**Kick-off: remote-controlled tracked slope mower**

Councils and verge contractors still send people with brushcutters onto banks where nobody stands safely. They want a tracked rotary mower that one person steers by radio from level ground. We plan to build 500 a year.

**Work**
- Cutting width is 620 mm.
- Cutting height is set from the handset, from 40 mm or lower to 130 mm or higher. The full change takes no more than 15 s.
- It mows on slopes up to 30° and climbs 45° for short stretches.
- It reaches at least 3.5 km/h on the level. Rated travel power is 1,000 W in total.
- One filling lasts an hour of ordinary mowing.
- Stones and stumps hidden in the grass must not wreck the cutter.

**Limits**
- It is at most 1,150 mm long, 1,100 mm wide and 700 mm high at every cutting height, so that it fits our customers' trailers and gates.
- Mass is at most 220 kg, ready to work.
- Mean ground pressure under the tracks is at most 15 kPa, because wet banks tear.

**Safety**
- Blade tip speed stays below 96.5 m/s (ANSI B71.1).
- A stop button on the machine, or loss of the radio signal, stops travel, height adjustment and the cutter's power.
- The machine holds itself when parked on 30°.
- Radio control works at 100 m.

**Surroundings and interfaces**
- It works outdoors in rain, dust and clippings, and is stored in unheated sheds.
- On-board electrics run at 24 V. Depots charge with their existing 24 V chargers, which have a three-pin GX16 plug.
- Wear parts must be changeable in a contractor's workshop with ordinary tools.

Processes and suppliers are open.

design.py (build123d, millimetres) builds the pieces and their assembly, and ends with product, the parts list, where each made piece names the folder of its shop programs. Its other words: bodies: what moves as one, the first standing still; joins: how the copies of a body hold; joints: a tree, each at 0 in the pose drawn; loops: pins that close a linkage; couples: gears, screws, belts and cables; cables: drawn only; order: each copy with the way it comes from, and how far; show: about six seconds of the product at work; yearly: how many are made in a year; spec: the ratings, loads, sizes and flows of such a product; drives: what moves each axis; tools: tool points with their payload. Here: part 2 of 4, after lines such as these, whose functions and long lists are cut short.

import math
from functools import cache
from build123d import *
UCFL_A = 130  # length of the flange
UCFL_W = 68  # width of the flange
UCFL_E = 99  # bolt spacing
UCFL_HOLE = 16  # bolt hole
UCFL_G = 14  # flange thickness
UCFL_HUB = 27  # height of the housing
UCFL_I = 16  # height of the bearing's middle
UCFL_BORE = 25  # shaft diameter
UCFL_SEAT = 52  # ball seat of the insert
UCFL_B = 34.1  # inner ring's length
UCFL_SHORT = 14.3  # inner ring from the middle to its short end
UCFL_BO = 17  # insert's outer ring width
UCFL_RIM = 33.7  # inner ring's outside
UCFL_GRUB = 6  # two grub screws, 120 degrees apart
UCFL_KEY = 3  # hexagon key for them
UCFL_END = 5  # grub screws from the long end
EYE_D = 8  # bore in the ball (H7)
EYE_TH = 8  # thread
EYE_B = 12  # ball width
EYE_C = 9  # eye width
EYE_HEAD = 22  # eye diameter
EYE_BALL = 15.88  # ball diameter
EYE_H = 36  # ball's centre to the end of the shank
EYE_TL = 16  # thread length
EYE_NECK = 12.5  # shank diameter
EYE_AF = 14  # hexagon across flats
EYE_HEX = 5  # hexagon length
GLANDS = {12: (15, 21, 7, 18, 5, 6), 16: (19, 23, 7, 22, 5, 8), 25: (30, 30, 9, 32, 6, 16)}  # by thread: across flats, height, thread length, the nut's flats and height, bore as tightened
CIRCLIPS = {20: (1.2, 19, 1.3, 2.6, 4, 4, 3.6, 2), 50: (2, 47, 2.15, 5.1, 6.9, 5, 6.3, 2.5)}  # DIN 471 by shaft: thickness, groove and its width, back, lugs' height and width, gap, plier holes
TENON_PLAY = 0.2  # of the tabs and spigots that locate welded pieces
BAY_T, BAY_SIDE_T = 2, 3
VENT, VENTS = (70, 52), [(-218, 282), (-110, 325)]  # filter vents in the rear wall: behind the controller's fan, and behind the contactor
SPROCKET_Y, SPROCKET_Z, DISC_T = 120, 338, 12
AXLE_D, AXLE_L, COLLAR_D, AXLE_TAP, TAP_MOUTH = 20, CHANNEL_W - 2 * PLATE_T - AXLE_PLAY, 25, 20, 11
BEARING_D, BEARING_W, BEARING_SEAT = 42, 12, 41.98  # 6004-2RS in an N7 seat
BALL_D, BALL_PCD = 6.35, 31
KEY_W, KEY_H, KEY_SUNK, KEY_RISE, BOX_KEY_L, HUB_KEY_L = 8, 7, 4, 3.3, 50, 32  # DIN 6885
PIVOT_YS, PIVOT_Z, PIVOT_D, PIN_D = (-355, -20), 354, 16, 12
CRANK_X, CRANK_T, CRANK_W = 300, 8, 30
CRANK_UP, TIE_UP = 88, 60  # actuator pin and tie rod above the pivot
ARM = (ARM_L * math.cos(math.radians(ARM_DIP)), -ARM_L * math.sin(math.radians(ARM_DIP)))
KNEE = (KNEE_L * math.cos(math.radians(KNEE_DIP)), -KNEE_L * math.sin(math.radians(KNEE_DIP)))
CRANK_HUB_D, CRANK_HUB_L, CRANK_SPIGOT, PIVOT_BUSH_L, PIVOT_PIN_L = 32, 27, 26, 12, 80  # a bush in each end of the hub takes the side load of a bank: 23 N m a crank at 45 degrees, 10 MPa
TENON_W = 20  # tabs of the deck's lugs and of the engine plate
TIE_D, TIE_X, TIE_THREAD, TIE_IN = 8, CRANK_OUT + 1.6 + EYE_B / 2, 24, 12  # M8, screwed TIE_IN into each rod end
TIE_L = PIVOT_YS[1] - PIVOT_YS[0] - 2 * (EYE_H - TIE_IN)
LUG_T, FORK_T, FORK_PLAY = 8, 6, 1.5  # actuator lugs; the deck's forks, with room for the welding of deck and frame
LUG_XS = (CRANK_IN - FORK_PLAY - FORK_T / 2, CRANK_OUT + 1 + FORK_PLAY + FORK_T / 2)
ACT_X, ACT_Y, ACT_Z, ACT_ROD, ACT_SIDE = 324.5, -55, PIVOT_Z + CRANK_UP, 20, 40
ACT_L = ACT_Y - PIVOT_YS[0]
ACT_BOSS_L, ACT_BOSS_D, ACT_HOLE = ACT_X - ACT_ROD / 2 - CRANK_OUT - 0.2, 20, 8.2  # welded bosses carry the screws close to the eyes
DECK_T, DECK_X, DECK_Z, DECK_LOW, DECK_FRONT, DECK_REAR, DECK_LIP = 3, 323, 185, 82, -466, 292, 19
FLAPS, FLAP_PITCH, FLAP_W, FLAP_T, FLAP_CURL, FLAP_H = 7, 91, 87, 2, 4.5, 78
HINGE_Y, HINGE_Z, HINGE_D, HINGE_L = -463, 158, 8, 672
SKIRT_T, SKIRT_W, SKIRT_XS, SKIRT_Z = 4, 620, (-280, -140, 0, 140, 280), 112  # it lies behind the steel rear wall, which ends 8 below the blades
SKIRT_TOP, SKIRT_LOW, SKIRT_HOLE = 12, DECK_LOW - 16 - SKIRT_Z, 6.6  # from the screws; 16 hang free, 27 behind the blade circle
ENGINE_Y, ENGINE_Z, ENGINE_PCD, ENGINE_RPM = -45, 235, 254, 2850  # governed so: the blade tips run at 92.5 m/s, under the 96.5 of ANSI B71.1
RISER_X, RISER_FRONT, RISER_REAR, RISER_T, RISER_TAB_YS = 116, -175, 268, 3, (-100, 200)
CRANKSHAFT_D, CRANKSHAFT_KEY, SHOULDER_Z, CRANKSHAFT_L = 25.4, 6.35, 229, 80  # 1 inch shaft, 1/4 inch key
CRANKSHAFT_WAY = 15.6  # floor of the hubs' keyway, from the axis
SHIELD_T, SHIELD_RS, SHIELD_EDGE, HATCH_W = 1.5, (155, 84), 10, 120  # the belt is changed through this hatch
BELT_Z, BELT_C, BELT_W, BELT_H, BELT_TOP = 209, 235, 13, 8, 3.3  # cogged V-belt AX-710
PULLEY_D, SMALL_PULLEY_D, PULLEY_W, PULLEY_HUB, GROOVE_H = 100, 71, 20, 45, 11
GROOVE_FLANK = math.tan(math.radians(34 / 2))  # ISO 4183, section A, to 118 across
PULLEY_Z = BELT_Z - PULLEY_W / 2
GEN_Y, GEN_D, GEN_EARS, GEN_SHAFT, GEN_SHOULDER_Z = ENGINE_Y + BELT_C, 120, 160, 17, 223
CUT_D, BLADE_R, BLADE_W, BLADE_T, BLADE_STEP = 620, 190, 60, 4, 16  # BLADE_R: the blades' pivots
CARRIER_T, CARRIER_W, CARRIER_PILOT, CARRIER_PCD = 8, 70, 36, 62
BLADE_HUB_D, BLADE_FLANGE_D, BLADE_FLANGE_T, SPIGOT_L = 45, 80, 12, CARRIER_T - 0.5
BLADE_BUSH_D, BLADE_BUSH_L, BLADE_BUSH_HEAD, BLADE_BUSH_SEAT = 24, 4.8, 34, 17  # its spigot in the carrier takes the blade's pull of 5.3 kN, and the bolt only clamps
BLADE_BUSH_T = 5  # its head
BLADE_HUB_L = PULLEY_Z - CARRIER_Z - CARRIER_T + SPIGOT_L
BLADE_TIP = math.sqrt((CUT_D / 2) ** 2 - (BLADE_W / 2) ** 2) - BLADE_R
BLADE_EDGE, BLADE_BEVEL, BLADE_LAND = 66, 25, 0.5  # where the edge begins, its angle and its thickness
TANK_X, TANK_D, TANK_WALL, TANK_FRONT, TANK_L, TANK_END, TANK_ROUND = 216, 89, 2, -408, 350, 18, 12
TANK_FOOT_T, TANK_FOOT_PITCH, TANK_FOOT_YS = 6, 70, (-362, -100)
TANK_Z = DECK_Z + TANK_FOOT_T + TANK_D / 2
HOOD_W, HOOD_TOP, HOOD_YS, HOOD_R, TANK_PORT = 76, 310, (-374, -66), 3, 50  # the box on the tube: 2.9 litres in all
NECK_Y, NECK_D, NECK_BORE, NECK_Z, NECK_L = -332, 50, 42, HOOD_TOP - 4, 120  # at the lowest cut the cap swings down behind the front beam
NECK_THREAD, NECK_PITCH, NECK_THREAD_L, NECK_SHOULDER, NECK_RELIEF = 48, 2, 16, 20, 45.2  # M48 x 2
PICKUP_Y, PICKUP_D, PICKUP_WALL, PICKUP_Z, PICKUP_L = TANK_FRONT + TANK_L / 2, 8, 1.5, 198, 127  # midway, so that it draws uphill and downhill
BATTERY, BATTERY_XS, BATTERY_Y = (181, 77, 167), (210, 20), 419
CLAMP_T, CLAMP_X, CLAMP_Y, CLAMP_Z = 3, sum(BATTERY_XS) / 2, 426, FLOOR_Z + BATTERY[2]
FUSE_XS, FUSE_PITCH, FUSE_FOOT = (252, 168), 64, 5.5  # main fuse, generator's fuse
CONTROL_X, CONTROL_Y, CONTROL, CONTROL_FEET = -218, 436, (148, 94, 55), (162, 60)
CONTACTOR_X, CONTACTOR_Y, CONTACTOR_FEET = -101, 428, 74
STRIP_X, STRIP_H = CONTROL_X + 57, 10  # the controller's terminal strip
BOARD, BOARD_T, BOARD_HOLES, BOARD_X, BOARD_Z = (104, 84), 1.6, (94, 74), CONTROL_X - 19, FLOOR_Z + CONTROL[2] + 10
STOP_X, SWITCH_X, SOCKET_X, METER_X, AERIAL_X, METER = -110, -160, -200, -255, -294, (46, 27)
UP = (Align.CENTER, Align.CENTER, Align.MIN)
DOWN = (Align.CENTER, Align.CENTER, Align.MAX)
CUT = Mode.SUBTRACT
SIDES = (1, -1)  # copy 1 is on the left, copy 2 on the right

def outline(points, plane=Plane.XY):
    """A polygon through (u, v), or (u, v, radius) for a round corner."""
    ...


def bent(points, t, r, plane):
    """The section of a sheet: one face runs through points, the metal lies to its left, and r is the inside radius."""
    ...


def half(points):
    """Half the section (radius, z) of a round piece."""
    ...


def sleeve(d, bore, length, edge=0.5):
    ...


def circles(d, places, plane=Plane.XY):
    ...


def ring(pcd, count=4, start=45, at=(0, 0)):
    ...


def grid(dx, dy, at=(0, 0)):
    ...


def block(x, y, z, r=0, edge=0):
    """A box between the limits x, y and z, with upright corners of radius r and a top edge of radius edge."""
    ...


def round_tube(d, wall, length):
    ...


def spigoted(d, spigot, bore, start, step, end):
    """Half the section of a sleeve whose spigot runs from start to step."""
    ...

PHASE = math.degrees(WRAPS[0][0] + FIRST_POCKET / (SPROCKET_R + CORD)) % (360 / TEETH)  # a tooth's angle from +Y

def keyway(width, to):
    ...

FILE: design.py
def make_ucfl_housing():
    with BuildPart() as housing:
        with BuildSketch():
            Circle(UCFL_W / 2)
            with Locations((-UCFL_E / 2, 0), (UCFL_E / 2, 0)):
                Circle((UCFL_A - UCFL_E) / 2)
            make_hull()
        extrude(amount=UCFL_G)
        fillet(housing.edges().group_by(Axis.Z)[-1], 1.5)
        with Locations((0, 0, UCFL_G)):
            Cone(UCFL_W / 2 - 2, 0.46 * UCFL_W, UCFL_HUB - UCFL_G, align=(Align.CENTER, Align.CENTER, Align.MIN))
        with Locations(Pos(0, 0, (UCFL_G + UCFL_HUB) / 2 + 1) * Rot(0, 0, -50) * Rot(0, 90, 0)):  # the grease nipple
            Cylinder(3.5, UCFL_W / 2 + 4, align=(Align.CENTER, Align.CENTER, Align.MIN))
            Cylinder(2.2, UCFL_W / 2 + 8, align=(Align.CENTER, Align.CENTER, Align.MIN))
        with Locations((0, 0, UCFL_I)):
            Sphere(UCFL_SEAT / 2 + 0.05, mode=Mode.SUBTRACT)  # the insert swivels in this seat
        with Locations((0, 0, UCFL_I / 2)):
            Box(UCFL_SEAT + 0.1, UCFL_BO + 0.6, UCFL_I, mode=Mode.SUBTRACT)  # the insert goes in here, turned on edge
        Cylinder(0.43 * UCFL_W, 0.7 * UCFL_G, mode=Mode.SUBTRACT)  # the back is hollow
        with Locations((-UCFL_E / 2, 0), (UCFL_E / 2, 0)):
            Cylinder(UCFL_HOLE / 2, 3 * UCFL_G, mode=Mode.SUBTRACT)
    return housing.part


def make_ucfl_outer_ring():
    with BuildPart() as ring:
        Sphere(UCFL_SEAT / 2)
        Cylinder(UCFL_SEAT, UCFL_BO, mode=Mode.INTERSECT)
        Cylinder(UCFL_RIM / 2 + 0.05, UCFL_BO, mode=Mode.SUBTRACT)
        with Locations((0, 0, -UCFL_BO / 2), (0, 0, UCFL_BO / 2)):
            Cylinder(0.2 * UCFL_RIM + 0.3 * UCFL_SEAT, 2.4, mode=Mode.SUBTRACT)  # the seals lie a little deep
    return Pos(0, 0, UCFL_I) * ring.part


def make_ucfl_inner_ring():
    with BuildPart() as ring:
        Cylinder(UCFL_RIM / 2, UCFL_B, align=(Align.CENTER, Align.CENTER, Align.MIN))
        chamfer(ring.edges().filter_by(GeomType.CIRCLE), 0.6)
        Cylinder(UCFL_BORE / 2, 3 * UCFL_B, mode=Mode.SUBTRACT)
        for turn in (-100, 20):
            side = Pos(0, 0, UCFL_B - UCFL_END) * Rot(0, 0, turn) * Pos(UCFL_RIM / 2, 0, 0) * Rot(0, 90, 0)
            with Locations(side):
                Cylinder(UCFL_GRUB / 2, 1.6, mode=Mode.SUBTRACT)  # a grub screw, just under the surface
            with BuildSketch(Plane(side)):
                RegularPolygon(UCFL_KEY / math.sqrt(3), 6)
            extrude(amount=-3, mode=Mode.SUBTRACT)
    return Pos(0, 0, UCFL_I - UCFL_SHORT) * ring.part


def make_outer_ring():
    with BuildPart() as part:
        revolve(half([(13.55, 0.3), (18.5, 0.3), (18.5, 0), (BEARING_D / 2, 0, 0.6), (BEARING_D / 2, BEARING_W, 0.6), (18.5, BEARING_W), (18.5, BEARING_W - 0.3), (13.55, BEARING_W - 0.3)]))
        with Locations((0, 0, BEARING_W / 2)):
            Torus(BALL_PCD / 2, BALL_D / 2)  # the row of balls
    return part.part


def make_inner_ring():
    with BuildPart() as part:
        revolve(half([(AXLE_D / 2, 0, 0.6), (13.5, 0), (13.5, BEARING_W), (AXLE_D / 2, BEARING_W, 0.6)]))
        with Locations((0, 0, BEARING_W / 2)):
            Torus(BALL_PCD / 2, BALL_D / 2 + 0.03, mode=CUT)  # the raceway
    return part.part


# ================================================================ deck lift
def crank(up, holes):
    """A bell crank about x, with an upright arm and a lower arm that points rearward."""
    with BuildPart() as part:
        with BuildSketch(Plane.YZ):
            for a, b in (((0, 0), (0, up)), ((0, 0), KNEE), (KNEE, ARM)):
                SlotCenterPoint(((a[0] + b[0]) / 2, (a[1] + b[1]) / 2), b, CRANK_W)
            Circle(21)
            for d, place in [(CRANK_SPIGOT + TENON_PLAY, (0, 0)), (PIN_D + 2, ARM), (TIE_D + 0.2, (0, TIE_UP)), *holes]:
                add(circles(d, [place]), mode=CUT)
        extrude(amount=CRANK_T / 2, both=True)
    return part.part


def make_front_crank():
    return crank(CRANK_UP, [(ACT_HOLE, (0, CRANK_UP))])


def make_rear_crank():
    return crank(TIE_UP, [])


CRANK_HUB = spigoted(CRANK_HUB_D, CRANK_SPIGOT, PIVOT_D + 2, 0, CRANK_T, CRANK_HUB_L)


def make_crank_hub():
    with BuildPart() as part:
        revolve(half(CRANK_HUB))
    return part.part


def threaded_rod(d, length):
    with BuildPart() as part:
        Cylinder(d / 2, length)  # threaded at both ends
        chamfer(part.edges().filter_by(GeomType.CIRCLE), 0.5)
    return part.part


def make_tie_rod():
    return threaded_rod(TIE_D, TIE_L)


def make_eye_body():
    with BuildPart() as body:
        with Locations(Location((0, 0, 0), (90, 0, 0))):
            Cylinder(EYE_HEAD / 2, EYE_C)
        fillet(body.edges().filter_by(GeomType.CIRCLE), EYE_C * 0.15)
        with Locations((0, 0, -EYE_H)):
            Cylinder(EYE_NECK / 2, EYE_H - EYE_BALL / 4 - EYE_HEAD / 4, align=(Align.CENTER, Align.CENTER, Align.MIN))
        with BuildSketch(Plane.XY.offset(-EYE_H)):
            RegularPolygon(EYE_AF / 2, 6, major_radius=False)
        extrude(amount=EYE_HEX)
        with Locations((0, 0, -EYE_H)):
            Cylinder(EYE_TH / 2, EYE_TL, align=(Align.CENTER, Align.CENTER, Align.MIN), mode=Mode.SUBTRACT)  # tapped
        with Locations(Location((0, EYE_C / 2, 0), (90, 0, 0)), Location((0, -EYE_C / 2, 0), (90, 0, 0))):
            Cylinder(EYE_BALL * 0.35 + EYE_HEAD * 0.15, EYE_C * 0.1, mode=Mode.SUBTRACT)  # the race lies a little below the eye's faces
        Sphere(EYE_BALL / 2 + 0.03, mode=Mode.SUBTRACT)
    return body.part


def make_eye_ball():
    with BuildPart() as ball:
        Sphere(EYE_BALL / 2)
        Box(EYE_BALL, EYE_B, EYE_BALL, mode=Mode.INTERSECT)
        with Locations(Location((0, 0, 0), (90, 0, 0))):
            Cylinder(EYE_D / 2, EYE_B, mode=Mode.SUBTRACT)
    return ball.part


ACTUATOR_BOSS = sleeve(ACT_BOSS_D, ACT_HOLE, ACT_BOSS_L)


def make_crank_boss():
    with BuildPart() as part:
        revolve(half(ACTUATOR_BOSS))
    return part.part


def make_lug_boss():
    return make_crank_boss()


ACT_GEAR, ACT_TUBE, ACT_NOSE, ACT_CAN = (18, 48), 152, 170, 144  # from the rear pin


def make_actuator_housing():
    """The rear pin lies along x, the rod points to -y, and the motor is at -x."""
    with BuildPart() as part:
        with BuildSketch(Plane.XZ.offset(ACT_GEAR[0])):
            add(outline([(18, -20, 9), (18, 20, 9), (-ACT_SIDE - 21, 20, 19), (-ACT_SIDE - 21, -20, 19)]))
        extrude(amount=ACT_GEAR[1] - ACT_GEAR[0])
        fillet(part.edges().group_by(Axis.Y)[-1], 4)
        extrude(outline([(-18, -16, 5), (18, -16, 5), (18, 16, 5), (-18, 16, 5)], Plane.XZ.offset(ACT_GEAR[1])), ACT_TUBE - ACT_GEAR[1])
        extrude(outline([(-ACT_GEAR[0], -10), (10, -10, 9.9), (10, 10, 9.9), (-ACT_GEAR[0], 10)], Plane.YZ), ACT_ROD / 2, both=True)
        extrude(circles(7, [(-ACT_SIDE / 2, -ACT_GEAR[0] - 9)]), 22.5, both=True)  # screws of the gear case
        with BuildSketch(Plane.XZ.offset(ACT_GEAR[1] - 14)):  # the seam of its two halves
            add(outline([(20, -22), (20, 22), (-ACT_SIDE - 23, 22), (-ACT_SIDE - 23, -22)]))
            add(outline([(17.2, -19.2, 8), (17.2, 19.2, 8), (-ACT_SIDE - 20.2, 19.2, 18), (-ACT_SIDE - 20.2, -19.2, 18)]), mode=CUT)
        extrude(amount=0.8, mode=CUT)
        extrude(circles(6, [(-ACT_GEAR[1] + 6, 0), (-ACT_TUBE + 8, 0)], Plane.YZ.offset(17)), 2.2)  # screws of the tube
        extrude(circles(8.2, [(0, 0)], Plane.YZ), ACT_ROD, both=True, mode=CUT)
        extrude(circles(ACT_ROD + 0.2, [(0, 0)], Plane.XZ.offset(ACT_GEAR[1])), ACT_TUBE, mode=CUT)
    return part.part


def make_actuator_nose():
    with BuildPart() as part:
        extrude(outline([(-18.5, -16.5, 6), (18.5, -16.5, 6), (18.5, 16.5, 6), (-18.5, 16.5, 6)], Plane.XZ.offset(ACT_TUBE)), ACT_NOSE - ACT_TUBE)
        chamfer(part.edges().group_by(Axis.Y)[0], 3)
        extrude(circles(ACT_ROD + 0.1, [(0, 0)], Plane.XZ), ACT_NOSE, mode=CUT)
    return part.part


def make_actuator_motor():
    with BuildPart() as part:
        extrude(circles(39, [(-ACT_SIDE, 0)], Plane.XZ.offset(ACT_GEAR[1])), ACT_CAN - ACT_GEAR[1])
        fillet(part.edges().group_by(Axis.Y)[0], 2.5)
        extrude(circles(12, [(-ACT_SIDE, 0)], Plane.XZ.offset(ACT_CAN)), 3)
        extrude(circles(5, ring(25, 2, 90, (-ACT_SIDE, 0)), Plane.XZ.offset(ACT_CAN)), 1.5)  # the end cap's screws
        with BuildSketch(Plane.XZ.offset(ACT_CAN - 14)):  # and its seam
            add(circles(41, [(-ACT_SIDE, 0)]))
            add(circles(37.6, [(-ACT_SIDE, 0)]), mode=CUT)
        extrude(amount=0.8, mode=CUT)
    return part.part


def make_actuator_rod():
    with BuildPart() as part:
        extrude(circles(ACT_ROD, [(0, 0)], Plane.XZ.offset(92)), ACT_L + 11 - 92)
        chamfer(part.edges().group_by(Axis.Y)[0], 2)
        extrude(circles(8.2, [(-ACT_L, 0)], Plane.YZ), ACT_ROD, both=True, mode=CUT)
    return part.part


# ================================================================ deck
ENGINE_BOLTS, GEN_BOLTS = ring(ENGINE_PCD, at=(0, ENGINE_Y)), ring(GEN_EARS, 2, 0, (0, GEN_Y))
SHIELD_SCREWS = ring(2 * (SHIELD_RS[0] - SHIELD_EDGE), 4, 180, (0, ENGINE_Y))[:3] + ring(2 * (SHIELD_RS[1] - SHIELD_EDGE), 2, 0, (0, GEN_Y))
TANK_SCREWS = [(TANK_X + s * TANK_FOOT_PITCH / 2, y) for y in TANK_FOOT_YS for s in SIDES]


def make_deck():
    x, bend = DECK_X, 2 * DECK_T
    front, rear = DECK_FRONT + 3, DECK_REAR - bend - 1
    with BuildPart() as part:
        along = [(DECK_REAR, DECK_LOW), (DECK_REAR, DECK_Z), (DECK_FRONT, DECK_Z), (DECK_FRONT - DECK_LIP, DECK_Z - DECK_LIP)]
        extrude(bent(along, DECK_T, DECK_T, Plane.YZ), x - bend - 1, both=True)
        skirts = extrude(bent([(x, DECK_LOW), (x, DECK_Z), (-x, DECK_Z), (-x, DECK_LOW)], DECK_T, DECK_T, Plane.XZ), 500, both=True, mode=Mode.PRIVATE)
        side = [(front, DECK_Z + 1), (front, DECK_Z - bend - 2), (HINGE_Y - 14, HINGE_Z + 6, 6), (HINGE_Y - 12, 128, 20), (-415, DECK_LOW, 60), (rear, DECK_LOW, 3), (rear, DECK_Z + 1)]
        add(skirts & extrude(outline(side, Plane.YZ), x, both=True, mode=Mode.PRIVATE))
        extrude(circles(HINGE_D + 0.5, [(HINGE_Y, HINGE_Z)], Plane.YZ), x, both=True, mode=CUT)
        with BuildSketch(Plane.XY.offset(DECK_Z)):
            with Locations((0, ENGINE_Y + BELT_C / 2)):
                SlotCenterToCenter(BELT_C, HATCH_W, rotation=90)
            add(circles(24, ENGINE_BOLTS))
            add(circles(8.7, SHIELD_SCREWS))  # clinch nuts M6
            add(circles(6.6, TANK_SCREWS))
            with Locations(*[(s * u, y + ARM[0]) for s in SIDES for u in LUG_XS for y in PIVOT_YS]):
                Rectangle(FORK_T + TENON_PLAY, TENON_W + TENON_PLAY)
            with Locations(*[(s * (RISER_X - RISER_T / 2), y) for s in SIDES for y in RISER_TAB_YS]):
                Rectangle(RISER_T + TENON_PLAY, TENON_W + TENON_PLAY)
        extrude(amount=-DECK_T, mode=CUT)
        extrude(circles(SKIRT_HOLE, [(u, SKIRT_Z) for u in SKIRT_XS], Plane.XZ.offset(-DECK_REAR)), DECK_T, mode=CUT)
    return part.part


def make_deck_lug():
    low = DECK_Z - PIVOT_Z - ARM[1]
    with BuildPart() as part:
        extrude(outline([(-28, low), (28, low), (13, 15, 13), (-13, 15, 13)], Plane.YZ), FORK_T / 2, both=True)
        with Locations((0, 0, low)):
            Box(FORK_T, TENON_W, DECK_T - 0.5, align=DOWN)
        extrude(circles(PIN_D + 0.5, [(0, 0)], Plane.YZ), FORK_T, both=True, mode=CUT)
    return part.part


def make_flap_hanger():
    """It carries the rod between two flaps; its foot is welded under the deck."""
    top, t = DECK_Z - DECK_T - HINGE_Z, FLAP_T
    with BuildPart() as part:
        extrude(bent([(16, top), (-t / 2, top), (-t / 2, -9)], t, t, Plane.XZ), 40, both=True)
        extrude(outline([(2, top + 1), (2, top - 3 * t), (-9, 7, 6), (-9, -9, 8), (8, -9, 8), (36, top - 3 * t), (36, top + 1)], Plane.YZ), 20, both=True, mode=Mode.INTERSECT)
        extrude(circles(HINGE_D + 1, [(0, 0)], Plane.YZ), t, both=True, mode=CUT)
    return part.part


def make_engine_plate():
    x, bend = RISER_X, 2 * RISER_T + 1
    with BuildPart() as part:
        extrude(bent([(x, DECK_Z), (x, ENGINE_Z), (-x, ENGINE_Z), (-x, DECK_Z)], RISER_T, RISER_T, Plane.XZ.offset(bend - RISER_REAR)), RISER_REAR - RISER_FRONT - 2 * bend)
        extrude(bent([(RISER_REAR, DECK_Z), (RISER_REAR, ENGINE_Z), (RISER_FRONT, ENGINE_Z), (RISER_FRONT, DECK_Z)], RISER_T, RISER_T, Plane.YZ), x - bend, both=True)
        with Locations(*[(s * (x - RISER_T / 2), y, DECK_Z) for s in SIDES for y in RISER_TAB_YS]):
            Box(RISER_T, TENON_W, DECK_T - 0.5, align=DOWN)
        with BuildSketch(Plane.XY.offset(ENGINE_Z)):
            add(circles(60.5, [(0, ENGINE_Y)]))
            add(circles(11, ENGINE_BOLTS))
            with Locations((0, GEN_Y)):
                SlotCenterToCenter(16, SMALL_PULLEY_D + 13, rotation=90)
            add(circles(10.5, GEN_BOLTS))  # weld nuts M8
        extrude(amount=-RISER_T, mode=CUT)
    return part.part


def make_belt_shield():
    (front, rear), lean = SHIELD_RS, math.asin((SHIELD_RS[0] - SHIELD_RS[1]) / BELT_C)
    touch = lambda s, r, y: (s * r * math.cos(lean), y + r * math.sin(lean))
    with BuildPart() as part:
        with BuildSketch():
            add([circles(2 * front, [(0, ENGINE_Y)]), circles(2 * rear, [(0, GEN_Y)])])
            add(outline([touch(1, front, ENGINE_Y), touch(1, rear, GEN_Y), touch(-1, rear, GEN_Y), touch(-1, front, ENGINE_Y)]))
            add(circles(BLADE_HUB_D + 6, [(0, ENGINE_Y)]), mode=CUT)
            add(circles(6.6, SHIELD_SCREWS), mode=CUT)
        extrude(amount=SHIELD_T)
    return part.part


def make_flap():
    """It hangs by its curl about x, open at the bottom."""
    with BuildPart() as part:
        extrude(outline([(-FLAP_W / 2, 0), (-FLAP_W / 2, -FLAP_H, 4), (FLAP_W / 2, -FLAP_H, 4), (FLAP_W / 2, 0)], Plane.XZ.offset(FLAP_CURL)), FLAP_T)
        revolve(outline([(-FLAP_W / 2, -FLAP_CURL), (-FLAP_W / 2, -FLAP_CURL - FLAP_T), (FLAP_W / 2, -FLAP_CURL - FLAP_T), (FLAP_W / 2, -FLAP_CURL)]), -Axis.X, 290)
    return part.part


def make_flap_rod():
    return threaded_rod(HINGE_D, HINGE_L)


def skirt_corners(low):
    return [(-SKIRT_W / 2, low, 3), (SKIRT_W / 2, low, 3), (SKIRT_W / 2, SKIRT_TOP, 3), (-SKIRT_W / 2, SKIRT_TOP, 3)]


def skirt_strip(low, t):
    with BuildPart() as part:
        extrude(outline(skirt_corners(low)), t)
        extrude(circles(SKIRT_HOLE, [(x, 0) for x in SKIRT_XS]), t, mode=CUT)
    return part.part


def make_rear_skirt():
    return skirt_strip(SKIRT_LOW, SKIRT_T)


def make_skirt_strip():
    return skirt_strip(-SKIRT_TOP, BAY_T)


# ================================================================ cutter and generator drive
def pulley_section(d, bore, top):
    """One groove for an A belt."""
    rim, mid, flank = d / 2 + BELT_TOP, PULLEY_W / 2, GROOVE_FLANK
    groove = [(rim, mid - BELT_W / 2), (rim - GROOVE_H, mid - BELT_W / 2 + GROOVE_H * flank), (rim - GROOVE_H, mid + BELT_W / 2 - GROOVE_H * flank), (rim, mid + BELT_W / 2)]
    hub = [(PULLEY_HUB / 2, PULLEY_W), (PULLEY_HUB / 2, top - 0.5), (PULLEY_HUB / 2 - 0.5, top)]
    return [(bore / 2 + 0.5, 0), (rim - 0.5, 0), (rim, 0.5), *groove, (rim, PULLEY_W - 0.5), (rim - 0.5, PULLEY_W), *hub, (bore / 2 + 0.5, top), (bore / 2, top - 0.5), (bore / 2, 0.5)]


ENGINE_PULLEY = pulley_section(PULLEY_D, CRANKSHAFT_D, SHOULDER_Z - PULLEY_Z)
GENERATOR_PULLEY = pulley_section(SMALL_PULLEY_D, GEN_SHAFT, GEN_SHOULDER_Z - PULLEY_Z)
GEN_KEY, GEN_WAY = 5, GEN_SHAFT / 2 + 2.3
CARRIER_BOLTS, BLADE_PIVOTS = ring(CARRIER_PCD, 2, 0), ring(2 * BLADE_R, 2, 0)
BLADE_HUB = [*spigoted(BLADE_FLANGE_D, CARRIER_PILOT - 0.02, CRANKSHAFT_D + 0.02, 0, SPIGOT_L, SPIGOT_L + BLADE_FLANGE_T)[:7], (BLADE_HUB_D / 2, SPIGOT_L + BLADE_FLANGE_T),
             *sleeve(BLADE_HUB_D, CRANKSHAFT_D + 0.02, BLADE_HUB_L)[3:]]
BUSH_SPIGOT, BUSH_TOP = BLADE_BUSH_SEAT / 2 - 0.04, BLADE_BUSH_L + SPIGOT_L
BLADE_BUSH = [(6.1, -BLADE_BUSH_T), (BLADE_BUSH_HEAD / 2, -BLADE_BUSH_T), (BLADE_BUSH_HEAD / 2, 0), (BLADE_BUSH_D / 2, 0), (BLADE_BUSH_D / 2, BLADE_BUSH_L),
              (BUSH_SPIGOT, BLADE_BUSH_L), (BUSH_SPIGOT, BUSH_TOP - 0.5), (BUSH_SPIGOT - 0.5, BUSH_TOP), (6.1, BUSH_TOP)]


def keyed(section, width, to):
    with BuildPart() as part:
        revolve(half(section))
        extrude(keyway(width, to), max(p[1] for p in section), mode=CUT)
    return part.part


def make_engine_pulley():
    return keyed(ENGINE_PULLEY, CRANKSHAFT_KEY, CRANKSHAFT_WAY)


def make_generator_pulley():
    return keyed(GENERATOR_PULLEY, GEN_KEY, GEN_WAY)


def make_blade_hub():
    """Bore, spigot and flange face are turned in one chucking, so the bolted carrier runs true; the blades are paired by weight."""
    with BuildPart() as part:
        add(keyed(BLADE_HUB, CRANKSHAFT_KEY, CRANKSHAFT_WAY))
        extrude(circles(8, CARRIER_BOLTS), SPIGOT_L + BLADE_FLANGE_T, mode=CUT)  # M8
    return part.part


def make_blade_carrier(bored=True):
    with BuildPart() as part:
        with BuildSketch():
            SlotCenterToCenter(2 * BLADE_R, CARRIER_W)
            Circle(CARRIER_PILOT / 2 if bored else CARRIER_PILOT / 2 - 1, mode=CUT)
            if bored:
                add([circles(BLADE_BUSH_SEAT, BLADE_PIVOTS), circles(9, CARRIER_BOLTS)], mode=CUT)
        extrude(amount=CARRIER_T)
    return part.part


def make_blade(ground=True):
    """It swings about z; its outer end steps down to z = 0 and is ground on both edges."""
    step, w = 28 + BLADE_STEP / math.tan(math.radians(30)), BLADE_W / 2
    land = BLADE_LAND / math.tan(math.radians(BLADE_BEVEL))
    with BuildPart() as part:
        extrude(bent([(-w, BLADE_STEP), (28, BLADE_STEP), (step, 0), (BLADE_TIP, 0)], BLADE_T, 3 * BLADE_T, Plane.XZ), w, both=True)
        fillet(part.edges().filter_by(Axis.Z).group_by(Axis.X)[0], w - 2)
        Cylinder(BLADE_BUSH_D / 2 + 0.15, 3 * BLADE_STEP, mode=CUT)
        if ground:
            rise = (2 * BLADE_T) / math.tan(math.radians(BLADE_BEVEL))
            bevel = extrude(outline([(w + land, 0), (w + land, 2 * BLADE_T), (w + land - rise, 2 * BLADE_T)], Plane.YZ.offset(BLADE_EDGE)), BLADE_TIP, mode=CUT)
            mirror(bevel, Plane.XZ, mode=CUT)
    return part.part


def make_blade_bush():
    with BuildPart() as part:
        revolve(half(BLADE_BUSH))
    return part.part


def make_v_belt():
    r1, r2 = PULLEY_D / 2, SMALL_PULLEY_D / 2
    a = math.asin((r1 - r2) / BELT_C)
    p1, p2 = (r1 * math.cos(a), r1 * math.sin(a)), (r2 * math.cos(a), BELT_C + r2 * math.sin(a))
    low = BELT_W / 2 - BELT_H * GROOVE_FLANK  # as it is bent in the grooves
    with BuildPart() as part:
        with BuildLine() as pitch_line:
            Line(p1, p2)
            ThreePointArc(p2, (0, BELT_C + r2), (-p2[0], p2[1]))
            Line((-p2[0], p2[1]), (-p1[0], p1[1]))
            ThreePointArc((-p1[0], p1[1]), (0, -r1), p1)
        across = Plane((*p1, 0), x_dir=(math.cos(a), math.sin(a), 0), z_dir=(-math.sin(a), math.cos(a), 0))
        sweep(outline([(BELT_TOP, -BELT_W / 2), (BELT_TOP, BELT_W / 2), (BELT_TOP - BELT_H, low), (BELT_TOP - BELT_H, -low)], across), pitch_line.wire())
    return part.part


GEN_H = 112


def make_generator():
    """It stands on z = 0; the slots in its ears give 20 each way, to lay on the belt and to tighten it."""
    with BuildPart() as part:
        Cylinder(GEN_D / 2, GEN_H, align=UP)
        fillet(part.edges().group_by(Axis.Z)[-1], 10)
        with PolarLocations(GEN_D / 2, 24):
            with Locations((0, 0, GEN_H / 2)):
                Box(12, 6, GEN_H - 44, mode=CUT)  # cooling fins
        add(block((-GEN_EARS / 2 - 14, GEN_EARS / 2 + 14), (-34, 34), (0, 10), 12))
        add(block((-25, 25), (-10, 40), (GEN_H, GEN_H + 16), 5, 2))  # rectifier and regulator
        with BuildSketch():
            with Locations(*ring(GEN_EARS, 2, 0)):
                SlotCenterToCenter(40, 9, rotation=90)
        extrude(amount=10, mode=CUT)
        revolve(half([(0, 0), (12.53, 0), (12.53, 18), (39, 18), (39, 90), (8.53, 90), (8.53, 104), (0, 104)]), mode=CUT)
    return part.part


def make_generator_rotor():
    shoulder, end = GEN_SHOULDER_Z - ENGINE_Z, PULLEY_Z + 1 - ENGINE_Z
    with BuildPart() as part:
        revolve(half([(3, end), (GEN_SHAFT / 2, end), (GEN_SHAFT / 2, shoulder), (12.5, shoulder), (12.5, 18.1), (38.5, 18.1), (38.5, 89.9), (8.5, 89.9), (8.5, 103), (0, 103), (0, end + 18), (3, end + 18)]))
        add(block((-GEN_KEY / 2, GEN_KEY / 2), (4, GEN_WAY - 0.3), (end + 2, shoulder - 2)))  # its key
    return part.part


# ================================================================ engine (bought); the origin is the middle of its foot
HEAD_X, HEAD_Z, HEAD_Y = 40, 116, -282  # the middle of the cylinder's head and its face
SHROUD_Z, SHROUD_TOP, SHROUD_R, NOSE_Y = 165, 283, 132, -279
STARTER_AT, STARTER_R, SOLENOID_AT, SOLENOID_R = (-112, 142), 32, (-80, 180), 21
VALVE_BOLTS = grid(98, 104, (HEAD_X, HEAD_Z))
DIPSTICK, MUFFLER = (-152, 58), ((-202, -98), (-278, -125), (28, 132))


@cache
def make_engine_block():
    with BuildPart() as part:
        Cylinder(30, 8)  # pilot
        add(block((-112, 112), (-116, 116), (0, 58), 32))
        add(block((-118, 118), (-122, 122), (52, 64), 44))  # the sump's joint
        add(block((-110, 110), (-114, 114), (64, SHROUD_Z), 50))
        extrude(circles(104, [(HEAD_X, HEAD_Z - 6)], Plane.XZ.offset(90)), 135)
        for y in range(124, 220, 9):  # the cylinder's fins
            extrude(outline([(HEAD_X - 66, 46, 14), (HEAD_X + 62, 46, 14), (HEAD_X + 62, SHROUD_Z), (HEAD_X - 66, SHROUD_Z)], Plane.XZ.offset(y)), 3)
        add(block((HEAD_X - 58, HEAD_X + 58), (HEAD_Y + 4, -222), (54, SHROUD_Z), 6))
        extrude(outline([(HEAD_X - 56, 57, 8), (HEAD_X + 56, 57, 8), (HEAD_X + 56, 175, 8), (HEAD_X - 56, 175, 8)], Plane.XZ.offset(-NOSE_Y + 0.5)), NOSE_Y - 0.5 - HEAD_Y)
        add(block((HEAD_X - 56, HEAD_X + 56), (NOSE_Y - 1, HEAD_Y + 5), (57, SHROUD_Z)))
        add(block((-92, HEAD_X - 56), (-268, -264), (62, SHROUD_Z)))  # air baffle
        extrude(circles(36, [(-238, 92)], Plane.YZ), MUFFLER[0][1])  # exhaust port
        add(block((HEAD_X + 50, 178), (-222, -170), (96, 150), 8))  # carburettor
        add(block((DIPSTICK[0] - 16, -100), (DIPSTICK[1] - 16, DIPSTICK[1] + 16), (24, 58), 15))
        add(block((-98, 98), (-100, 100), (14, SHROUD_Z - 14), 44), mode=CUT)
        extrude(circles(92, [(HEAD_X, HEAD_Z - 12)], Plane.XZ.offset(60)), 160, mode=CUT)  # 92 mm bore
        Cylinder(17.53, 2 * SHROUD_Z, mode=CUT)
        extrude(circles(10, ring(ENGINE_PCD)), 22, mode=CUT)  # M10
    return part.part


def make_crankshaft():
    shoulder = SHOULDER_Z - ENGINE_Z
    end, r = shoulder - CRANKSHAFT_L, CRANKSHAFT_D / 2
    with BuildPart() as part:
        revolve(half([(5.55, end), (r - 1, end), (r, end + 1), (r, shoulder), (17.5, shoulder), (17.5, 14.1), (25, 14.1), (25, SHROUD_Z - 14.1), (17.5, SHROUD_Z - 14.1), (17.5, 185),
                      (100, 185), (100, 232), (30, 232), (24, 262), (0, 262), (0, end + 36), (5.55, end + 36)]))
        with Locations((0, 10, HEAD_Z - 42), (0, 10, HEAD_Z + 18)):  # webs
            Cylinder(62, 20)
        with PolarLocations(70, 18):  # the flywheel's fan
            with Locations(Pos(0, 0, 232) * Rot(0, 0, 25)):
                Box(52, 3, 40, align=UP)
        add(block((-CRANKSHAFT_KEY / 2, CRANKSHAFT_KEY / 2), (8, CRANKSHAFT_WAY - 0.3), (end + 4, shoulder - 4)))  # its key
    return part.part


def nose_line(lift):
    with BuildSketch(Plane.YZ) as sketch:
        with BuildLine():
            crown = ThreePointArc((-90, SHROUD_TOP + lift), (-190, 264 + lift), (NOSE_Y - lift, 216 + lift))
            Polyline(crown @ 1, (NOSE_Y - lift, SHROUD_Z - 40), (0, SHROUD_Z - 40), (0, SHROUD_TOP + lift), crown @ 0)
        make_face()
        fillet(sketch.vertices().sort_by_distance((NOSE_Y, 216, 0))[0], 24)
        fillet(sketch.vertices().sort_by_distance((-90, SHROUD_TOP, 0))[0], 200)
    return sketch.sketch


@cache
def make_engine_shroud():
    with BuildPart() as nose:
        extrude(nose_line(0).moved(Pos(-92, 0, 0)), 198)
        fillet([e for f in nose.faces().filter_by(Plane.YZ) for e in f.edges() if e.center().Y < -1 and e.center().Z > SHROUD_Z - 39], 20)
        split(bisect_by=Plane.XY.offset(SHROUD_Z))
    with BuildPart() as crest:
        extrude(nose_line(3), 100, both=True)
        extrude(outline([(-70, -90), (-52, -260, 8), (58, -260, 8), (78, -90)], Plane.XY.offset(SHROUD_Z + 20)), 120, mode=Mode.INTERSECT)
    with BuildPart() as part:
        revolve(half([(0, SHROUD_Z), (SHROUD_R, SHROUD_Z), (SHROUD_R, SHROUD_TOP - 8, 8), (122, SHROUD_TOP - 2), (119, SHROUD_TOP + 7), (0, SHROUD_TOP + 7)]))
        add([nose.part, crest.part])
        add(block((-116, -20), (40, 138), (SHROUD_Z, SHROUD_TOP - 8), 40, 10))  # over the starter's pinion
        add(block((-146, -90), (-52, 14), (SHROUD_Z, 226), 24, 20))  # over the ignition coil
        extrude(circles(13, [(3, 188)], Plane.XZ.offset(-NOSE_Y - 2)), 7)  # its front bolt
        with BuildSketch(Plane.YZ.offset(-113)):  # a bolt on its right side, on a boss
            with Locations((-80, SHROUD_Z + 11)):
                RegularPolygon(5.8, 6)
        extrude(amount=6)
        extrude(circles(18, [(-80, SHROUD_Z + 11)], Plane.YZ.offset(-108)), 14)
        with BuildSketch(Plane.XZ.offset(-NOSE_Y + 1)):  # notch for the plug's lead
            with Locations((-36, SHROUD_Z)):
                SlotOverall(44, 12, rotation=90)
        extrude(amount=-14, mode=CUT)
        revolve(half([(0, SHROUD_Z), (SHROUD_R - 12, SHROUD_Z), (SHROUD_R - 12, SHROUD_TOP - 10), (98, SHROUD_TOP - 2), (98, SHROUD_TOP + 7), (0, SHROUD_TOP + 7)]), mode=CUT)
        add(block((-70, 86), (-236, -60), (SHROUD_Z, 226), 10), mode=CUT)
    return part.part


def make_fan_ring():
    z = SHROUD_TOP + 7
    with BuildPart() as part:
        revolve(half([(98, z), (115, z), (113, z + 6, 2), (98, z + 7)]))
    return part.part


def make_fan_screen():
    with BuildPart() as part:
        with BuildSketch(Plane.XY.offset(SHROUD_TOP + 10)):
            for r in range(98, 30, -9):
                Circle(r)
                Circle(r - 3.5, mode=CUT)
            Circle(25)
            with PolarLocations(59, 14):
                Rectangle(74, 3.5)
            with PolarLocations(76, 3, 97):  # pads of its three screws
                add(outline([(-13, -8, 3), (15, -13, 3), (15, 13, 3), (-13, 8, 3)]))
        extrude(amount=4)
        with BuildSketch(Plane.XY.offset(SHROUD_TOP + 14)):
            with PolarLocations(78, 3, 97):
                RegularPolygon(5.8, 6)
        extrude(amount=3)
        with Locations((0, 0, SHROUD_TOP + 14)):
            Cylinder(22, 2, align=UP)
    return part.part

def make_valve_cover():
    face = Plane.XZ.offset(-HEAD_Y)
    with BuildPart() as part:
        lid = lambda w, h, c: [(HEAD_X + u, HEAD_Z + v, 6) for u, v in ((-w + c, -h), (w - c, -h), (w, c - h), (w, h - c), (w - c, h), (c - w, h), (-w, h - c), (-w, c - h))]
        loft([outline(lid(50, 54, 15), face), outline(lid(45, 49, 13), face.offset(23))], ruled=True)
        fillet(part.edges().group_by(Axis.Y)[0], 4)
        with BuildSketch(face):
            with Locations((HEAD_X, HEAD_Z)):
                RectangleRounded(106, 114, 10)
            add(circles(20, VALVE_BOLTS))
        extrude(amount=5)
        with BuildSketch(face.offset(5)):
            with Locations(*VALVE_BOLTS):
                RegularPolygon(5.5, 6)
        extrude(amount=7)
        extrude(outline([(HEAD_X - 34, HEAD_Z - 22, 3), (HEAD_X + 34, HEAD_Z - 22, 3), (HEAD_X + 34, HEAD_Z + 18, 3), (HEAD_X - 34, HEAD_Z + 18, 3)], face.offset(23)), -1, mode=CUT)
    return part.part


def make_spark_plug_cap():
    with BuildPart() as part:
        with Locations((-36, -268, 140)):
            with Locations(Rot(90, 0, 0)):
                Cylinder(9, 14, align=UP)
            with Locations((0, -20, 4)):
                Cylinder(8, 48)
    return part.part


def rounded_box(limits, grow, r):
    with BuildPart() as part:
        add(block(*[(a - grow, b + grow) for a, b in limits]))
        fillet(part.edges(), r)
    return part.part


def make_muffler():
    (x0, x1), (y0, y1), (z0, z1) = MUFFLER
    with BuildPart() as part:
        add(rounded_box(MUFFLER, 0, 16))
        extrude(outline([(y0 - 3, z0 - 3, 19), (y1 + 3, z0 - 3, 19), (y1 + 3, z1 + 3, 19), (y0 - 3, z1 + 3, 19)], Plane.YZ.offset((x0 + x1) / 2)), 1.5, both=True)  # its rolled seam
        for x in (x0 + 28, x1 - 28):  # pressed beads
            extrude(outline([(y0 - 2, z0 - 2, 18), (y1 + 2, z0 - 2, 18), (y1 + 2, z1 + 2, 18), (y0 - 2, z1 + 2, 18)], Plane.YZ.offset(x)), 4, both=True)
        extrude(circles(44, [(y0 + 48, z1 - 40)], Plane.YZ.offset(x0)), -7)
        extrude(circles(7, ring(62, 3, 90, (y0 + 48, z1 - 52)), Plane.YZ.offset(x0 + 1)), -4)  # screws of the outlet
        add(rounded_box(MUFFLER, -2, 14), mode=CUT)
        extrude(circles(22, [(y0 + 48, z1 - 40)], Plane.YZ.offset(x0 + 3)), -12, mode=CUT)  # outlet
    return part.part


def make_muffler_cage():
    (x0, x1), (y0, y1), (z0, z1) = MUFFLER
    room = ((x0, x1 + 40), (y0, y1 + 40), (z0 - 40, z1))
    with BuildPart() as wires:
        for y in range(y0 + 8, y1, 34):
            add(block((x0 - 30, x1 + 4), (y, y + 3), (z0 + 8, z1 + 30)))
        for x in range(x0 + 8, x1 + 4, 31):
            add(block((x, x + 3), (y0 - 30, y1 - 6), (z0 + 8, z1 + 30)))
        for z in range(z0 + 8, z1, 29):
            add(block((x0 - 30, x1 + 4), (y0 - 30, y1 - 6), (z, z + 3)))
    with BuildPart() as part:
        add(rounded_box(room, 17, 20))
        add(rounded_box(room, 14, 17), mode=CUT)
        add(wires.part, mode=Mode.INTERSECT)
        extrude(circles(8, [(y0 + 111.5, z0 + 38.5), (y0 + 111.5, z0 + 67.5)], Plane.YZ.offset(x0)), -18)  # its screws
    return part.part


def make_air_box():
    with BuildPart() as part:
        add(block((108, 212), (-250, -62), (164, 262), 24, 12))  # its lid overlaps the base
        add(block((111, 209), (-247, -65), (150, 164), 21))
        add(block((140, 200), (-140, -70), (255, 266), 14, 3))
        with BuildSketch(Plane.XY.offset(262)):
            with Locations((164, -196), (174, -103)):
                Circle(9)
        extrude(amount=8)
        with BuildSketch(Plane.XY.offset(268)):  # the lid's two knobs
            with Locations((164, -196), (174, -103)):
                Circle(20)
                with PolarLocations(22.5, 7):
                    Circle(6, mode=CUT)
        extrude(amount=10)
        with Locations((0, 0, 140)):
            Cylinder(SHROUD_R + 0.5, 150, align=UP, mode=CUT)
    return part.part


def make_dipstick_tube():
    with BuildPart() as part:
        with Locations((*DIPSTICK, 58)):
            Cylinder(13, 130, align=UP)
        with Locations((*DIPSTICK, 188)):
            Cone(13, 20, 20, align=UP)
        with Locations((*DIPSTICK, 208)):
            Cylinder(20, 42, align=UP)
    return part.part


def make_dipstick_cap():
    with BuildPart() as part:
        with Locations((*DIPSTICK, 250)):
            Cylinder(27, 20, align=UP)
        fillet(part.edges().group_by(Axis.Z)[-1], 4)
        extrude(circles(7, ring(57, 14, 0, DIPSTICK), Plane.XY.offset(250)), 20, mode=CUT)
    return part.part


def make_starter():
    with BuildPart() as part:
        with Locations((*STARTER_AT, 62)):
            Cylinder(STARTER_R, SHROUD_Z - 62, align=UP)
        with Locations((*SOLENOID_AT, 75)):
            Cylinder(SOLENOID_R, 63, align=UP)
        add(block((-112, -70), (100, 142), (SHROUD_Z - 24, SHROUD_Z), 8))
        add(make_engine_block(), mode=CUT)
    return part.part


PUMP, FILTER = (126, 128, 226), (122, 142, 282)


def make_fuel_pump():
    """The vacuum pump with its hose from the filter."""
    with BuildPart() as part:
        extrude(circles(52, [PUMP[1:]], Plane.YZ.offset(PUMP[0] - 12)), 26)
        fillet(part.edges(), 4)
        add(block((78, PUMP[0] - 8), (PUMP[1] - 40, PUMP[1] - 6), (PUMP[2] - 14, PUMP[2] + 14)))
        with BuildLine(Plane.YZ.offset(FILTER[0])) as feed:
            FilletPolyline((FILTER[1] + 16, FILTER[2]), (FILTER[1] + 44, FILTER[2]), (FILTER[1] + 44, PUMP[2]), (PUMP[1] + 16, PUMP[2]), radius=20)
        sweep(circles(13, [(FILTER[0], FILTER[2])], Plane.XZ.offset(-FILTER[1] - 16)), feed.line)
        Cylinder(SHROUD_R, 2 * SHROUD_TOP, mode=CUT)
    return part.part


def make_fuel_filter():
    with BuildPart() as part:
        extrude(circles(40, [(FILTER[0], FILTER[2])], Plane.XZ.offset(-FILTER[1])), 16, both=True)
        fillet(part.edges().filter_by(GeomType.CIRCLE), 9)
    return part.part


# ================================================================ fuel tank
PORT_YS, HOOD_IN, HOOD_UP = (NECK_Y, PICKUP_Y, HOOD_YS[1] - 36), HOOD_W / 2 - TANK_WALL, HOOD_TOP - TANK_Z
HOOD_LOW = math.sqrt((TANK_D / 2) ** 2 - HOOD_IN**2)  # where its sides meet the tube, above the tube's axis


def make_tank_tube():
    """Along y from its front end."""
    with BuildPart() as part:
        with BuildSketch(Plane.XZ):
            Circle(TANK_D / 2)
            Circle(TANK_D / 2 - TANK_WALL, mode=CUT)
        extrude(amount=-TANK_L)
        extrude(circles(TANK_PORT, [(0, y - TANK_FRONT) for y in PORT_YS]), TANK_D, mode=CUT)  # under the hood
    return part.part


def make_tank_hood():
    """The tube's axis is y."""
    w = HOOD_W / 2
    with BuildPart() as part:
        extrude(bent([(w, HOOD_LOW), (w, HOOD_UP), (-w, HOOD_UP), (-w, HOOD_LOW)], TANK_WALL, HOOD_R, Plane.XZ.offset(-HOOD_YS[1])), HOOD_YS[1] - HOOD_YS[0])
        extrude(circles(NECK_D + 0.3, [(0, NECK_Y)]), HOOD_UP, mode=CUT)
        extrude(circles(PICKUP_D + 0.2, [(0, PICKUP_Y)]), HOOD_UP, mode=CUT)
    return part.part


def make_hood_end():
    top = HOOD_UP - TANK_WALL
    with BuildPart() as part:
        with BuildSketch(Plane.XZ):
            add(outline([(HOOD_IN, HOOD_LOW + 2), (HOOD_IN, top, HOOD_R), (-HOOD_IN, top, HOOD_R), (-HOOD_IN, HOOD_LOW + 2)]))
            Circle(TANK_D / 2, mode=CUT)
        extrude(amount=TANK_WALL / 2, both=True)
    return part.part


def make_tank_end():
    """The inside of its bottom is at z = 0."""
    r = TANK_D / 2
    with BuildPart() as part:
        revolve(bent([(0, -TANK_WALL), (r, -TANK_WALL), (r, TANK_END - TANK_WALL)], TANK_WALL, TANK_ROUND - TANK_WALL, Plane.XZ))
    return part.part


NECK = [(NECK_BORE / 2, 0), (NECK_D / 2, 0), (NECK_D / 2, NECK_L - NECK_SHOULDER), (NECK_RELIEF / 2, NECK_L - NECK_SHOULDER), (NECK_RELIEF / 2, NECK_L - NECK_THREAD_L),
        (NECK_THREAD / 2, NECK_L - NECK_THREAD_L), (NECK_THREAD / 2, NECK_L - 1.3), (NECK_THREAD / 2 - 1.3, NECK_L), (NECK_BORE / 2, NECK_L)]


def make_filler_neck():
    with BuildPart() as part:
        revolve(half(NECK))
    return part.part


def make_pickup_tube():
    return round_tube(PICKUP_D, PICKUP_WALL, PICKUP_L)


def make_tank_foot():
    with BuildPart() as part:
        with BuildSketch():
            SlotCenterToCenter(TANK_FOOT_PITCH, 28)
            add(circles(7, ring(TANK_FOOT_PITCH, 2, 0)), mode=CUT)
        extrude(amount=TANK_FOOT_T)
    return part.part


def make_fuel_cap():
    """It seats on the neck at z = 0."""
    with BuildPart() as part:
        revolve(half([(0, 0), (NECK_THREAD / 2, 0), (NECK_THREAD / 2, -19), (35, -19), (37, 10, 3), (27, 10), (25, 4), (9, 4), (9, 10, 2), (0, 10)]))
        with PolarLocations(33, 6):
            with Locations((0, 0, 9)):
                Box(20, 9, 10, mode=CUT)
    return part.part


# ================================================================ electrics
def make_battery():
    (l, w, h) = BATTERY
    with BuildPart() as part:
        add(block((-l / 2, l / 2), (-w / 2, w / 2), (0, h), 4, 3))
        with Locations(*[(s * (l / 2 - 14), 12 - w / 2, h) for s in SIDES]):
            Box(28, 24, 20, mode=CUT)
        with Locations(*[(s * (l / 2 - 14), 12 - w / 2, h - 10) for s in SIDES]):  # terminals M5
            Cylinder(6, 9, align=UP)
    return part.part


def make_battery_clamp():
    """It lies on both batteries, with a lip behind them and one at each end."""
    t, front, lip = CLAMP_T, -14, -15
    x, rear = BATTERY_XS[0] - CLAMP_X + BATTERY[0] / 2 + 0.3, BATTERY_Y + BATTERY[1] / 2 + 0.3 - CLAMP_Y
    with BuildPart() as part:
        extrude(bent([(-x, lip), (-x, 0), (x, 0), (x, lip)], t, t, Plane.XZ.offset(-front)), front - rear + t + 1)
        extrude(bent([(front, 0), (rear, 0), (rear, lip)], t, t, Plane.YZ), x - t - 1, both=True)
        extrude(circles(9, [(0, 0)]), t, mode=CUT)
        extrude(circles(4, [p for u in FUSE_XS for p in ring(FUSE_PITCH, 2, 0, (u - CLAMP_X, 0))]), t, mode=CUT)  # flush studs M4
    return part.part


def make_fuse_holder():
    with BuildPart() as part:
        add(block((-FUSE_PITCH / 2 - 6, FUSE_PITCH / 2 + 6), (-9, 9), (0, FUSE_FOOT), 4))
        add(block((-25, 25), (-9, 9), (FUSE_FOOT, 19), 3, 2))
        extrude(circles(4.5, ring(FUSE_PITCH, 2, 0)), FUSE_FOOT, mode=CUT)
    return part.part


def make_board_fuse():
    return block((-18, 18), (-8, 8), (0, 12), 3, 2)


STANDOFFS = grid(*BOARD_HOLES, (BOARD_X - CONTROL_X, 0))


def make_controller():
    l, w, h = CONTROL
    with BuildPart() as part:
        add(block((-l / 2, l / 2), (-w / 2, w / 2), (0, h), 6, 2))
        add(block((-CONTROL_FEET[0] / 2 - 6, CONTROL_FEET[0] / 2 + 6), (-w / 2 + 6, w / 2 - 6), (0, 3), 4))
        add(block((-25, 25), (w / 2, w / 2 + 10), (3, 53)))  # its fan
        extrude(circles(46, [(0, 28)], Plane.XZ.offset(-w / 2 - 10)), 8, mode=CUT)
        extrude(circles(20, [(0, 28)], Plane.XZ.offset(-w / 2 - 9)), 8)
        extrude(circles(5.5, grid(*CONTROL_FEET)), 3, mode=CUT)
        extrude(circles(3, STANDOFFS, Plane.XY.offset(h)), -8, mode=CUT)  # M3
        with Locations((STRIP_X - CONTROL_X, 0, h)):
            Box(24, w - 8, STRIP_H - 4, align=UP)
            with GridLocations(0, 17, 1, 5):  # two supply studs, two motor sockets and the signal socket
                Cylinder(6, STRIP_H, align=UP)
    return part.part


def make_contactor():
    with BuildPart() as part:
        add(block((-16, 16), (-CONTACTOR_FEET / 2 - 7, CONTACTOR_FEET / 2 + 7), (0, 3), 5))
        add(block((-21, 21), (-26, 26), (3, 58), 8, 3))
        extrude(circles(8, [(0, 14), (0, -14)], Plane.XY.offset(58)), 12)  # main studs
        extrude(circles(5.5, ring(CONTACTOR_FEET, 2, 90)), 3, mode=CUT)
    return part.part


def make_relay_board():
    with BuildPart() as part:
        with BuildSketch():
            Rectangle(*BOARD)
            add(circles(3.2, grid(*BOARD_HOLES)), mode=CUT)
        extrude(amount=BOARD_T)
    return part.part


def make_receiver():
    return block((-23, 23), (-13, 13), (0, 14), 3, 1.5)


def make_aerial():
    with BuildPart() as part:
        revolve(half([(0, -10), (4, -10), (4, 0), (8, 0), (8, 5), (5, 9), (4.5, 24, 3), (0, 24)]))
    return part.part


def make_stop_body():
    with BuildPart() as part:
        revolve(half([(0, -13), (11, -13), (11, 0), (14.75, 0), (14.75, 9, 1.2), (9.15, 9), (9.15, 3), (0, 3)]))
    return part.part


def make_stop_head():
    with BuildPart() as part:
        revolve(half([(0, 8), (9, 8), (9, 16), (20, 16, 1.5), (20, 30, 9.5), (0, 30)]))
    return part.part


def make_stop_nut():
    with BuildPart() as part:
        revolve(half([(11, -BAY_T), (14.5, -BAY_T), (14.5, -BAY_T - 6), (11, -BAY_T - 6)]))
    return part.part


def make_stop_contacts():
    with BuildPart() as part:
        add(block((-14.75, 14.75), (-14.75, 14.75), (-19, -13), 2))
        add(block((-10, 10), (-19, 19), (-47, -19)))
        extrude(circles(6.5, grid(10, 28), Plane.XY.offset(-47)), 1, mode=CUT)  # terminal screws
    return part.part


def make_power_switch():
    with BuildPart() as part:
        revolve(half([(0, -14), (10, -14), (10, -4), (10.5, -BAY_T), (10, -BAY_T), (10, 0), (11.5, 0), (11.5, 2), (8.5, 2), (7, 5), (0, 5)]))
        with Locations((0, -3.5, -14), (0, 3.5, -14)):  # tabs
            Box(4.8, 0.8, 8, align=DOWN)
    return part.part


def make_voltmeter():
    w, h = METER[0] / 2, METER[1] / 2
    with BuildPart() as part:
        add(block((-w, w), (-h, h), (-20, 0)))
        add(block((-w - 1.5, w + 1.5), (-h - 1.5, h + 1.5), (0, 2), 1))
        add(block((4 - w, w - 4), (5 - h, h - 5), (1.5, 2)), mode=CUT)
        extrude(outline([(-w - 0.6, -BAY_T), (-w, -6), (w, -6), (w + 0.6, -BAY_T)], Plane.XZ), 5, both=True)  # catches
    return part.part


def make_charge_socket():
    with BuildPart() as part:
        revolve(half([(0, -7.5), (8, -7.5), (8, -2.5), (9.5, -2.5), (9.5, 0), (8, 0), (8, 11.5), (6.6, 11.5), (6.6, 2), (0, 2)]))
        extrude(circles(2, ring(7.6, 3, 90), Plane.XY.offset(-12)), 21)  # pins with solder cups
    return part.part


def make_socket_cap():
    """It seats on the socket's rim at z = 0."""
    with BuildPart() as part:
        revolve(half([(0, 0), (8, 0), (8, -6), (10, -6), (10, 2.5, 1.5), (0, 2.5)]))
    return part.part


def gland(d):
    """Body, seal and dome nut as one, tightened on the cable; the panel's face is z = 0."""
    flats, height, stem, _, _, bore = GLANDS[d]
    with BuildPart() as part:
        revolve(half([(0, -stem), (d / 2, -stem), (d / 2, 0), (0.43 * flats, 0), (0.43 * flats, height, 0.18 * flats), (0, height)]))
        with Locations((0, 0, 0), (0, 0, 0.42 * height)):
            add(hexagon(flats, 0.3 * height))
        Cylinder(bore / 2, 3 * height, mode=CUT)
    return part.part


def gland_nut(d):
    with BuildPart() as part:
        add(hexagon(*GLANDS[d][3:5]))
        Cylinder(d / 2, d, mode=CUT)
    return part.part


def make_vent():
    """The panel's face is z = 0; louvres shed the rain in front of a filter mat."""
    w, h = VENT[0] / 2, VENT[1] / 2
    with BuildPart() as part:
        add(block((-w, w), (-h, h), (-BAY_T - 1.5, 0)))
        add(block((-w - 4, w + 4), (-h - 4, h + 4), (0, 5), 3, 1))
        for y in range(-18, 22, 7):
            extrude(outline([(y, 5), (y - 4, 0.5), (y, 0.5), (y + 4, 5)], Plane.YZ), w - 4, both=True, mode=CUT)
        extrude(outline([(-w - 0.6, -BAY_T), (-w, -BAY_T - 1.5), (w, -BAY_T - 1.5), (w + 0.6, -BAY_T)], Plane.XZ), 6, both=True)  # catches
    return part.part


def make_lid_knob():
    with BuildPart() as part:
        revolve(half([(0, -12), (3, -12), (3, 0), (11, 0), (12, 5), (19, 6), (19, 16, 3), (0, 17)]))
        extrude(circles(9, ring(43, 8)), 20, mode=CUT)
    return part.part


# ================================================================ standard fasteners
FLATS = {3: 5, 4: 7, 5: 8, 6: 10, 8: 13, 10: 16, 11.1: 16, 12: 18, 16: 18}


def hexagon(flats, height):
    with BuildPart() as part:
        with BuildSketch():
            RegularPolygon(flats / 2, 6, major_radius=False)
        extrude(amount=height)
        edge = 0.06 * flats
        revolve(half([(0, 0), (flats / 2, 0), (flats * 0.58, edge), (flats * 0.58, height - edge), (flats / 2, height), (0, height)]), mode=Mode.INTERSECT)
    return part.part


def shank(d, length):
    return half([(0, 0), (0, -length), (d / 2 - 0.6, -length), (d / 2, 0.6 - length), (d / 2, 0)])


def hex_bolt(d, length):  # ISO 4017
    with BuildPart() as part:
        add(hexagon(FLATS[d], {6: 4, 8: 5.3, 10: 6.4, 11.1: 7.1, 12: 7.5}[d]))
        revolve(shank(d, length))
    return part.part


def cap_screw(d, length):  # ISO 4762
    head, key = {3: (5.5, 2.5), 5: (8.5, 4), 8: (13, 6)}[d]
    with BuildPart() as part:
        revolve(half([(0, 0), (head / 2, 0), (head / 2, 0.9 * d), (head / 2 - 0.1 * d, d), (0, d)]))
        revolve(shank(d, length))
        with BuildSketch(Plane.XY.offset(d)):
            RegularPolygon(key / 2, 6, major_radius=False)
        extrude(amount=-0.55 * d, mode=CUT)
    return part.part


def nut(d, height, collar=0):  # ISO 4032; ISO 7040 with a collar
    with BuildPart() as part:
        add(hexagon(FLATS[d], height))
        if collar:
            with Locations((0, 0, height)):
                Cone(0.47 * FLATS[d], 0.4 * FLATS[d], collar, align=UP)
        Cylinder(d / 2, 4 * height, mode=CUT)
    return part.part


def washer(bore, d, t):
    return round_tube(d, (d - bore) / 2, t)


def make_clinch_nut():
    with BuildPart() as part:
        revolve(half([(3, -0.9), (4.35, -0.9), (4.35, 0), (5.5, 0), (5.5, 4), (3, 4)]))
    return part.part


def clinch_stud(d, length):
    with BuildPart() as part:
        with Locations(Rot(180, 0, 0)):
            add(revolve(shank(d, length), mode=Mode.PRIVATE))
    return part.part


def make_weld_nut():  # DIN 929 M8
    with BuildPart() as part:
        add(hexagon(14, 6.5))
        Cylinder(5.2, 0.8, align=DOWN)  # its pilot
        Cylinder(4, 20, mode=CUT)
    return part.part


def make_standoff():
    with BuildPart() as part:
        add(hexagon(FLATS[3], 10))
        revolve(shank(3, 6))
        extrude(circles(3, [(0, 0)], Plane.XY.offset(10)), -7, mode=CUT)
    return part.part


def flanged_bush(bore, length):
    """length: with the flange."""
    with BuildPart() as part:
        revolve(half([(bore / 2 + 0.02, 1), (bore / 2 + 4, 1), (bore / 2 + 4, 0), (bore / 2 + 1, 0), (bore / 2 + 1, 1.8 - length), (bore / 2 + 0.7, 1 - length), (bore / 2 + 0.02, 1 - length)]))
    return part.part


def circlip(shaft):  # DIN 471, sprung into its groove
    t, groove, _, back, lug, wide, gap, eye = CIRCLIPS[shaft]
    inner, across = groove / 2, (gap + wide) / 2
    down = math.sqrt((inner + lug - eye) ** 2 - across**2)
    with BuildPart() as part:
        with BuildSketch():
            with Locations((0, 0.2 * back)):
                Circle(inner + 0.8 * back)
            with Locations((-across, -0.6 * inner), (across, -0.6 * inner)):
                Rectangle(wide, inner + lug, align=(Align.CENTER, Align.MAX))
            Circle(inner + lug, mode=Mode.INTERSECT)
            Circle(inner, mode=CUT)
            Rectangle(gap, inner + 2 * lug, align=(Align.CENTER, Align.MAX), mode=CUT)
            add(circles(eye, [(-across, -down), (across, -down)]), mode=CUT)
        extrude(amount=t)
    return part.part


def clevis_pin(d, length, head, k, hole, end):  # ISO 2341 B
    with BuildPart() as part:
        revolve(half([(0, k), (head / 2 - 1.6, k), (head / 2, k - 1.6), (head / 2, 0), (d / 2, 0), (d / 2, 2 - length), (d / 2 - 1.2, -length), (0, -length)]))
        extrude(circles(hole, [(0, end - length)], Plane.XZ), d, both=True, mode=CUT)
    return part.part


def split_pin(d, eye, pin, tail):  # ISO 1234, opened; the eye's foot is at z = 0
    with BuildPart() as part:
        with Locations(Pos(0, 0, eye / 2 + 0.3) * Rot(90, 0, 0)):
            Torus(eye / 2 - d / 4, d / 4)
        with Locations((0, 0, 0.3 + d / 4)):
            Cylinder(d / 2, pin + 0.6 + d / 2, align=DOWN)
        for s in SIDES:
            with Locations(Pos(0, 0, -pin - 0.3 - d / 4) * Rot(0, s * 112, 0)):
                Cylinder(d / 4.2, tail, align=UP)
    return part.part


def parallel_key(length):  # DIN 6885 A
    with BuildPart() as part:
        with BuildSketch():
            SlotOverall(length, KEY_W)
        extrude(amount=KEY_H)
    return part.part


# ================================================================ places
FLIP = Rot(180, 0, 0)


def out(side, x, y, z):
    """On that side, with its z axis pointing outboard."""
    return Pos(side * x, y, z) * Rot(0, side * 90, 0)


def inward(side, x, y, z):
    return out(side, x, y, z) * FLIP


def handed(side, x, y, z):
    """For a piece that is turned about z to serve on the right."""
    return Pos(side * x, y, z) * Rot(0, 0, 90 - side * 90)


def drive(side, x):
    """On a sprocket's axis, z outboard and y toward a tooth."""
    return Pos(side * x, SPROCKET_Y, SPROCKET_Z) * Rot(PHASE, 0, 0) * Rot(0, side * 90, 0)
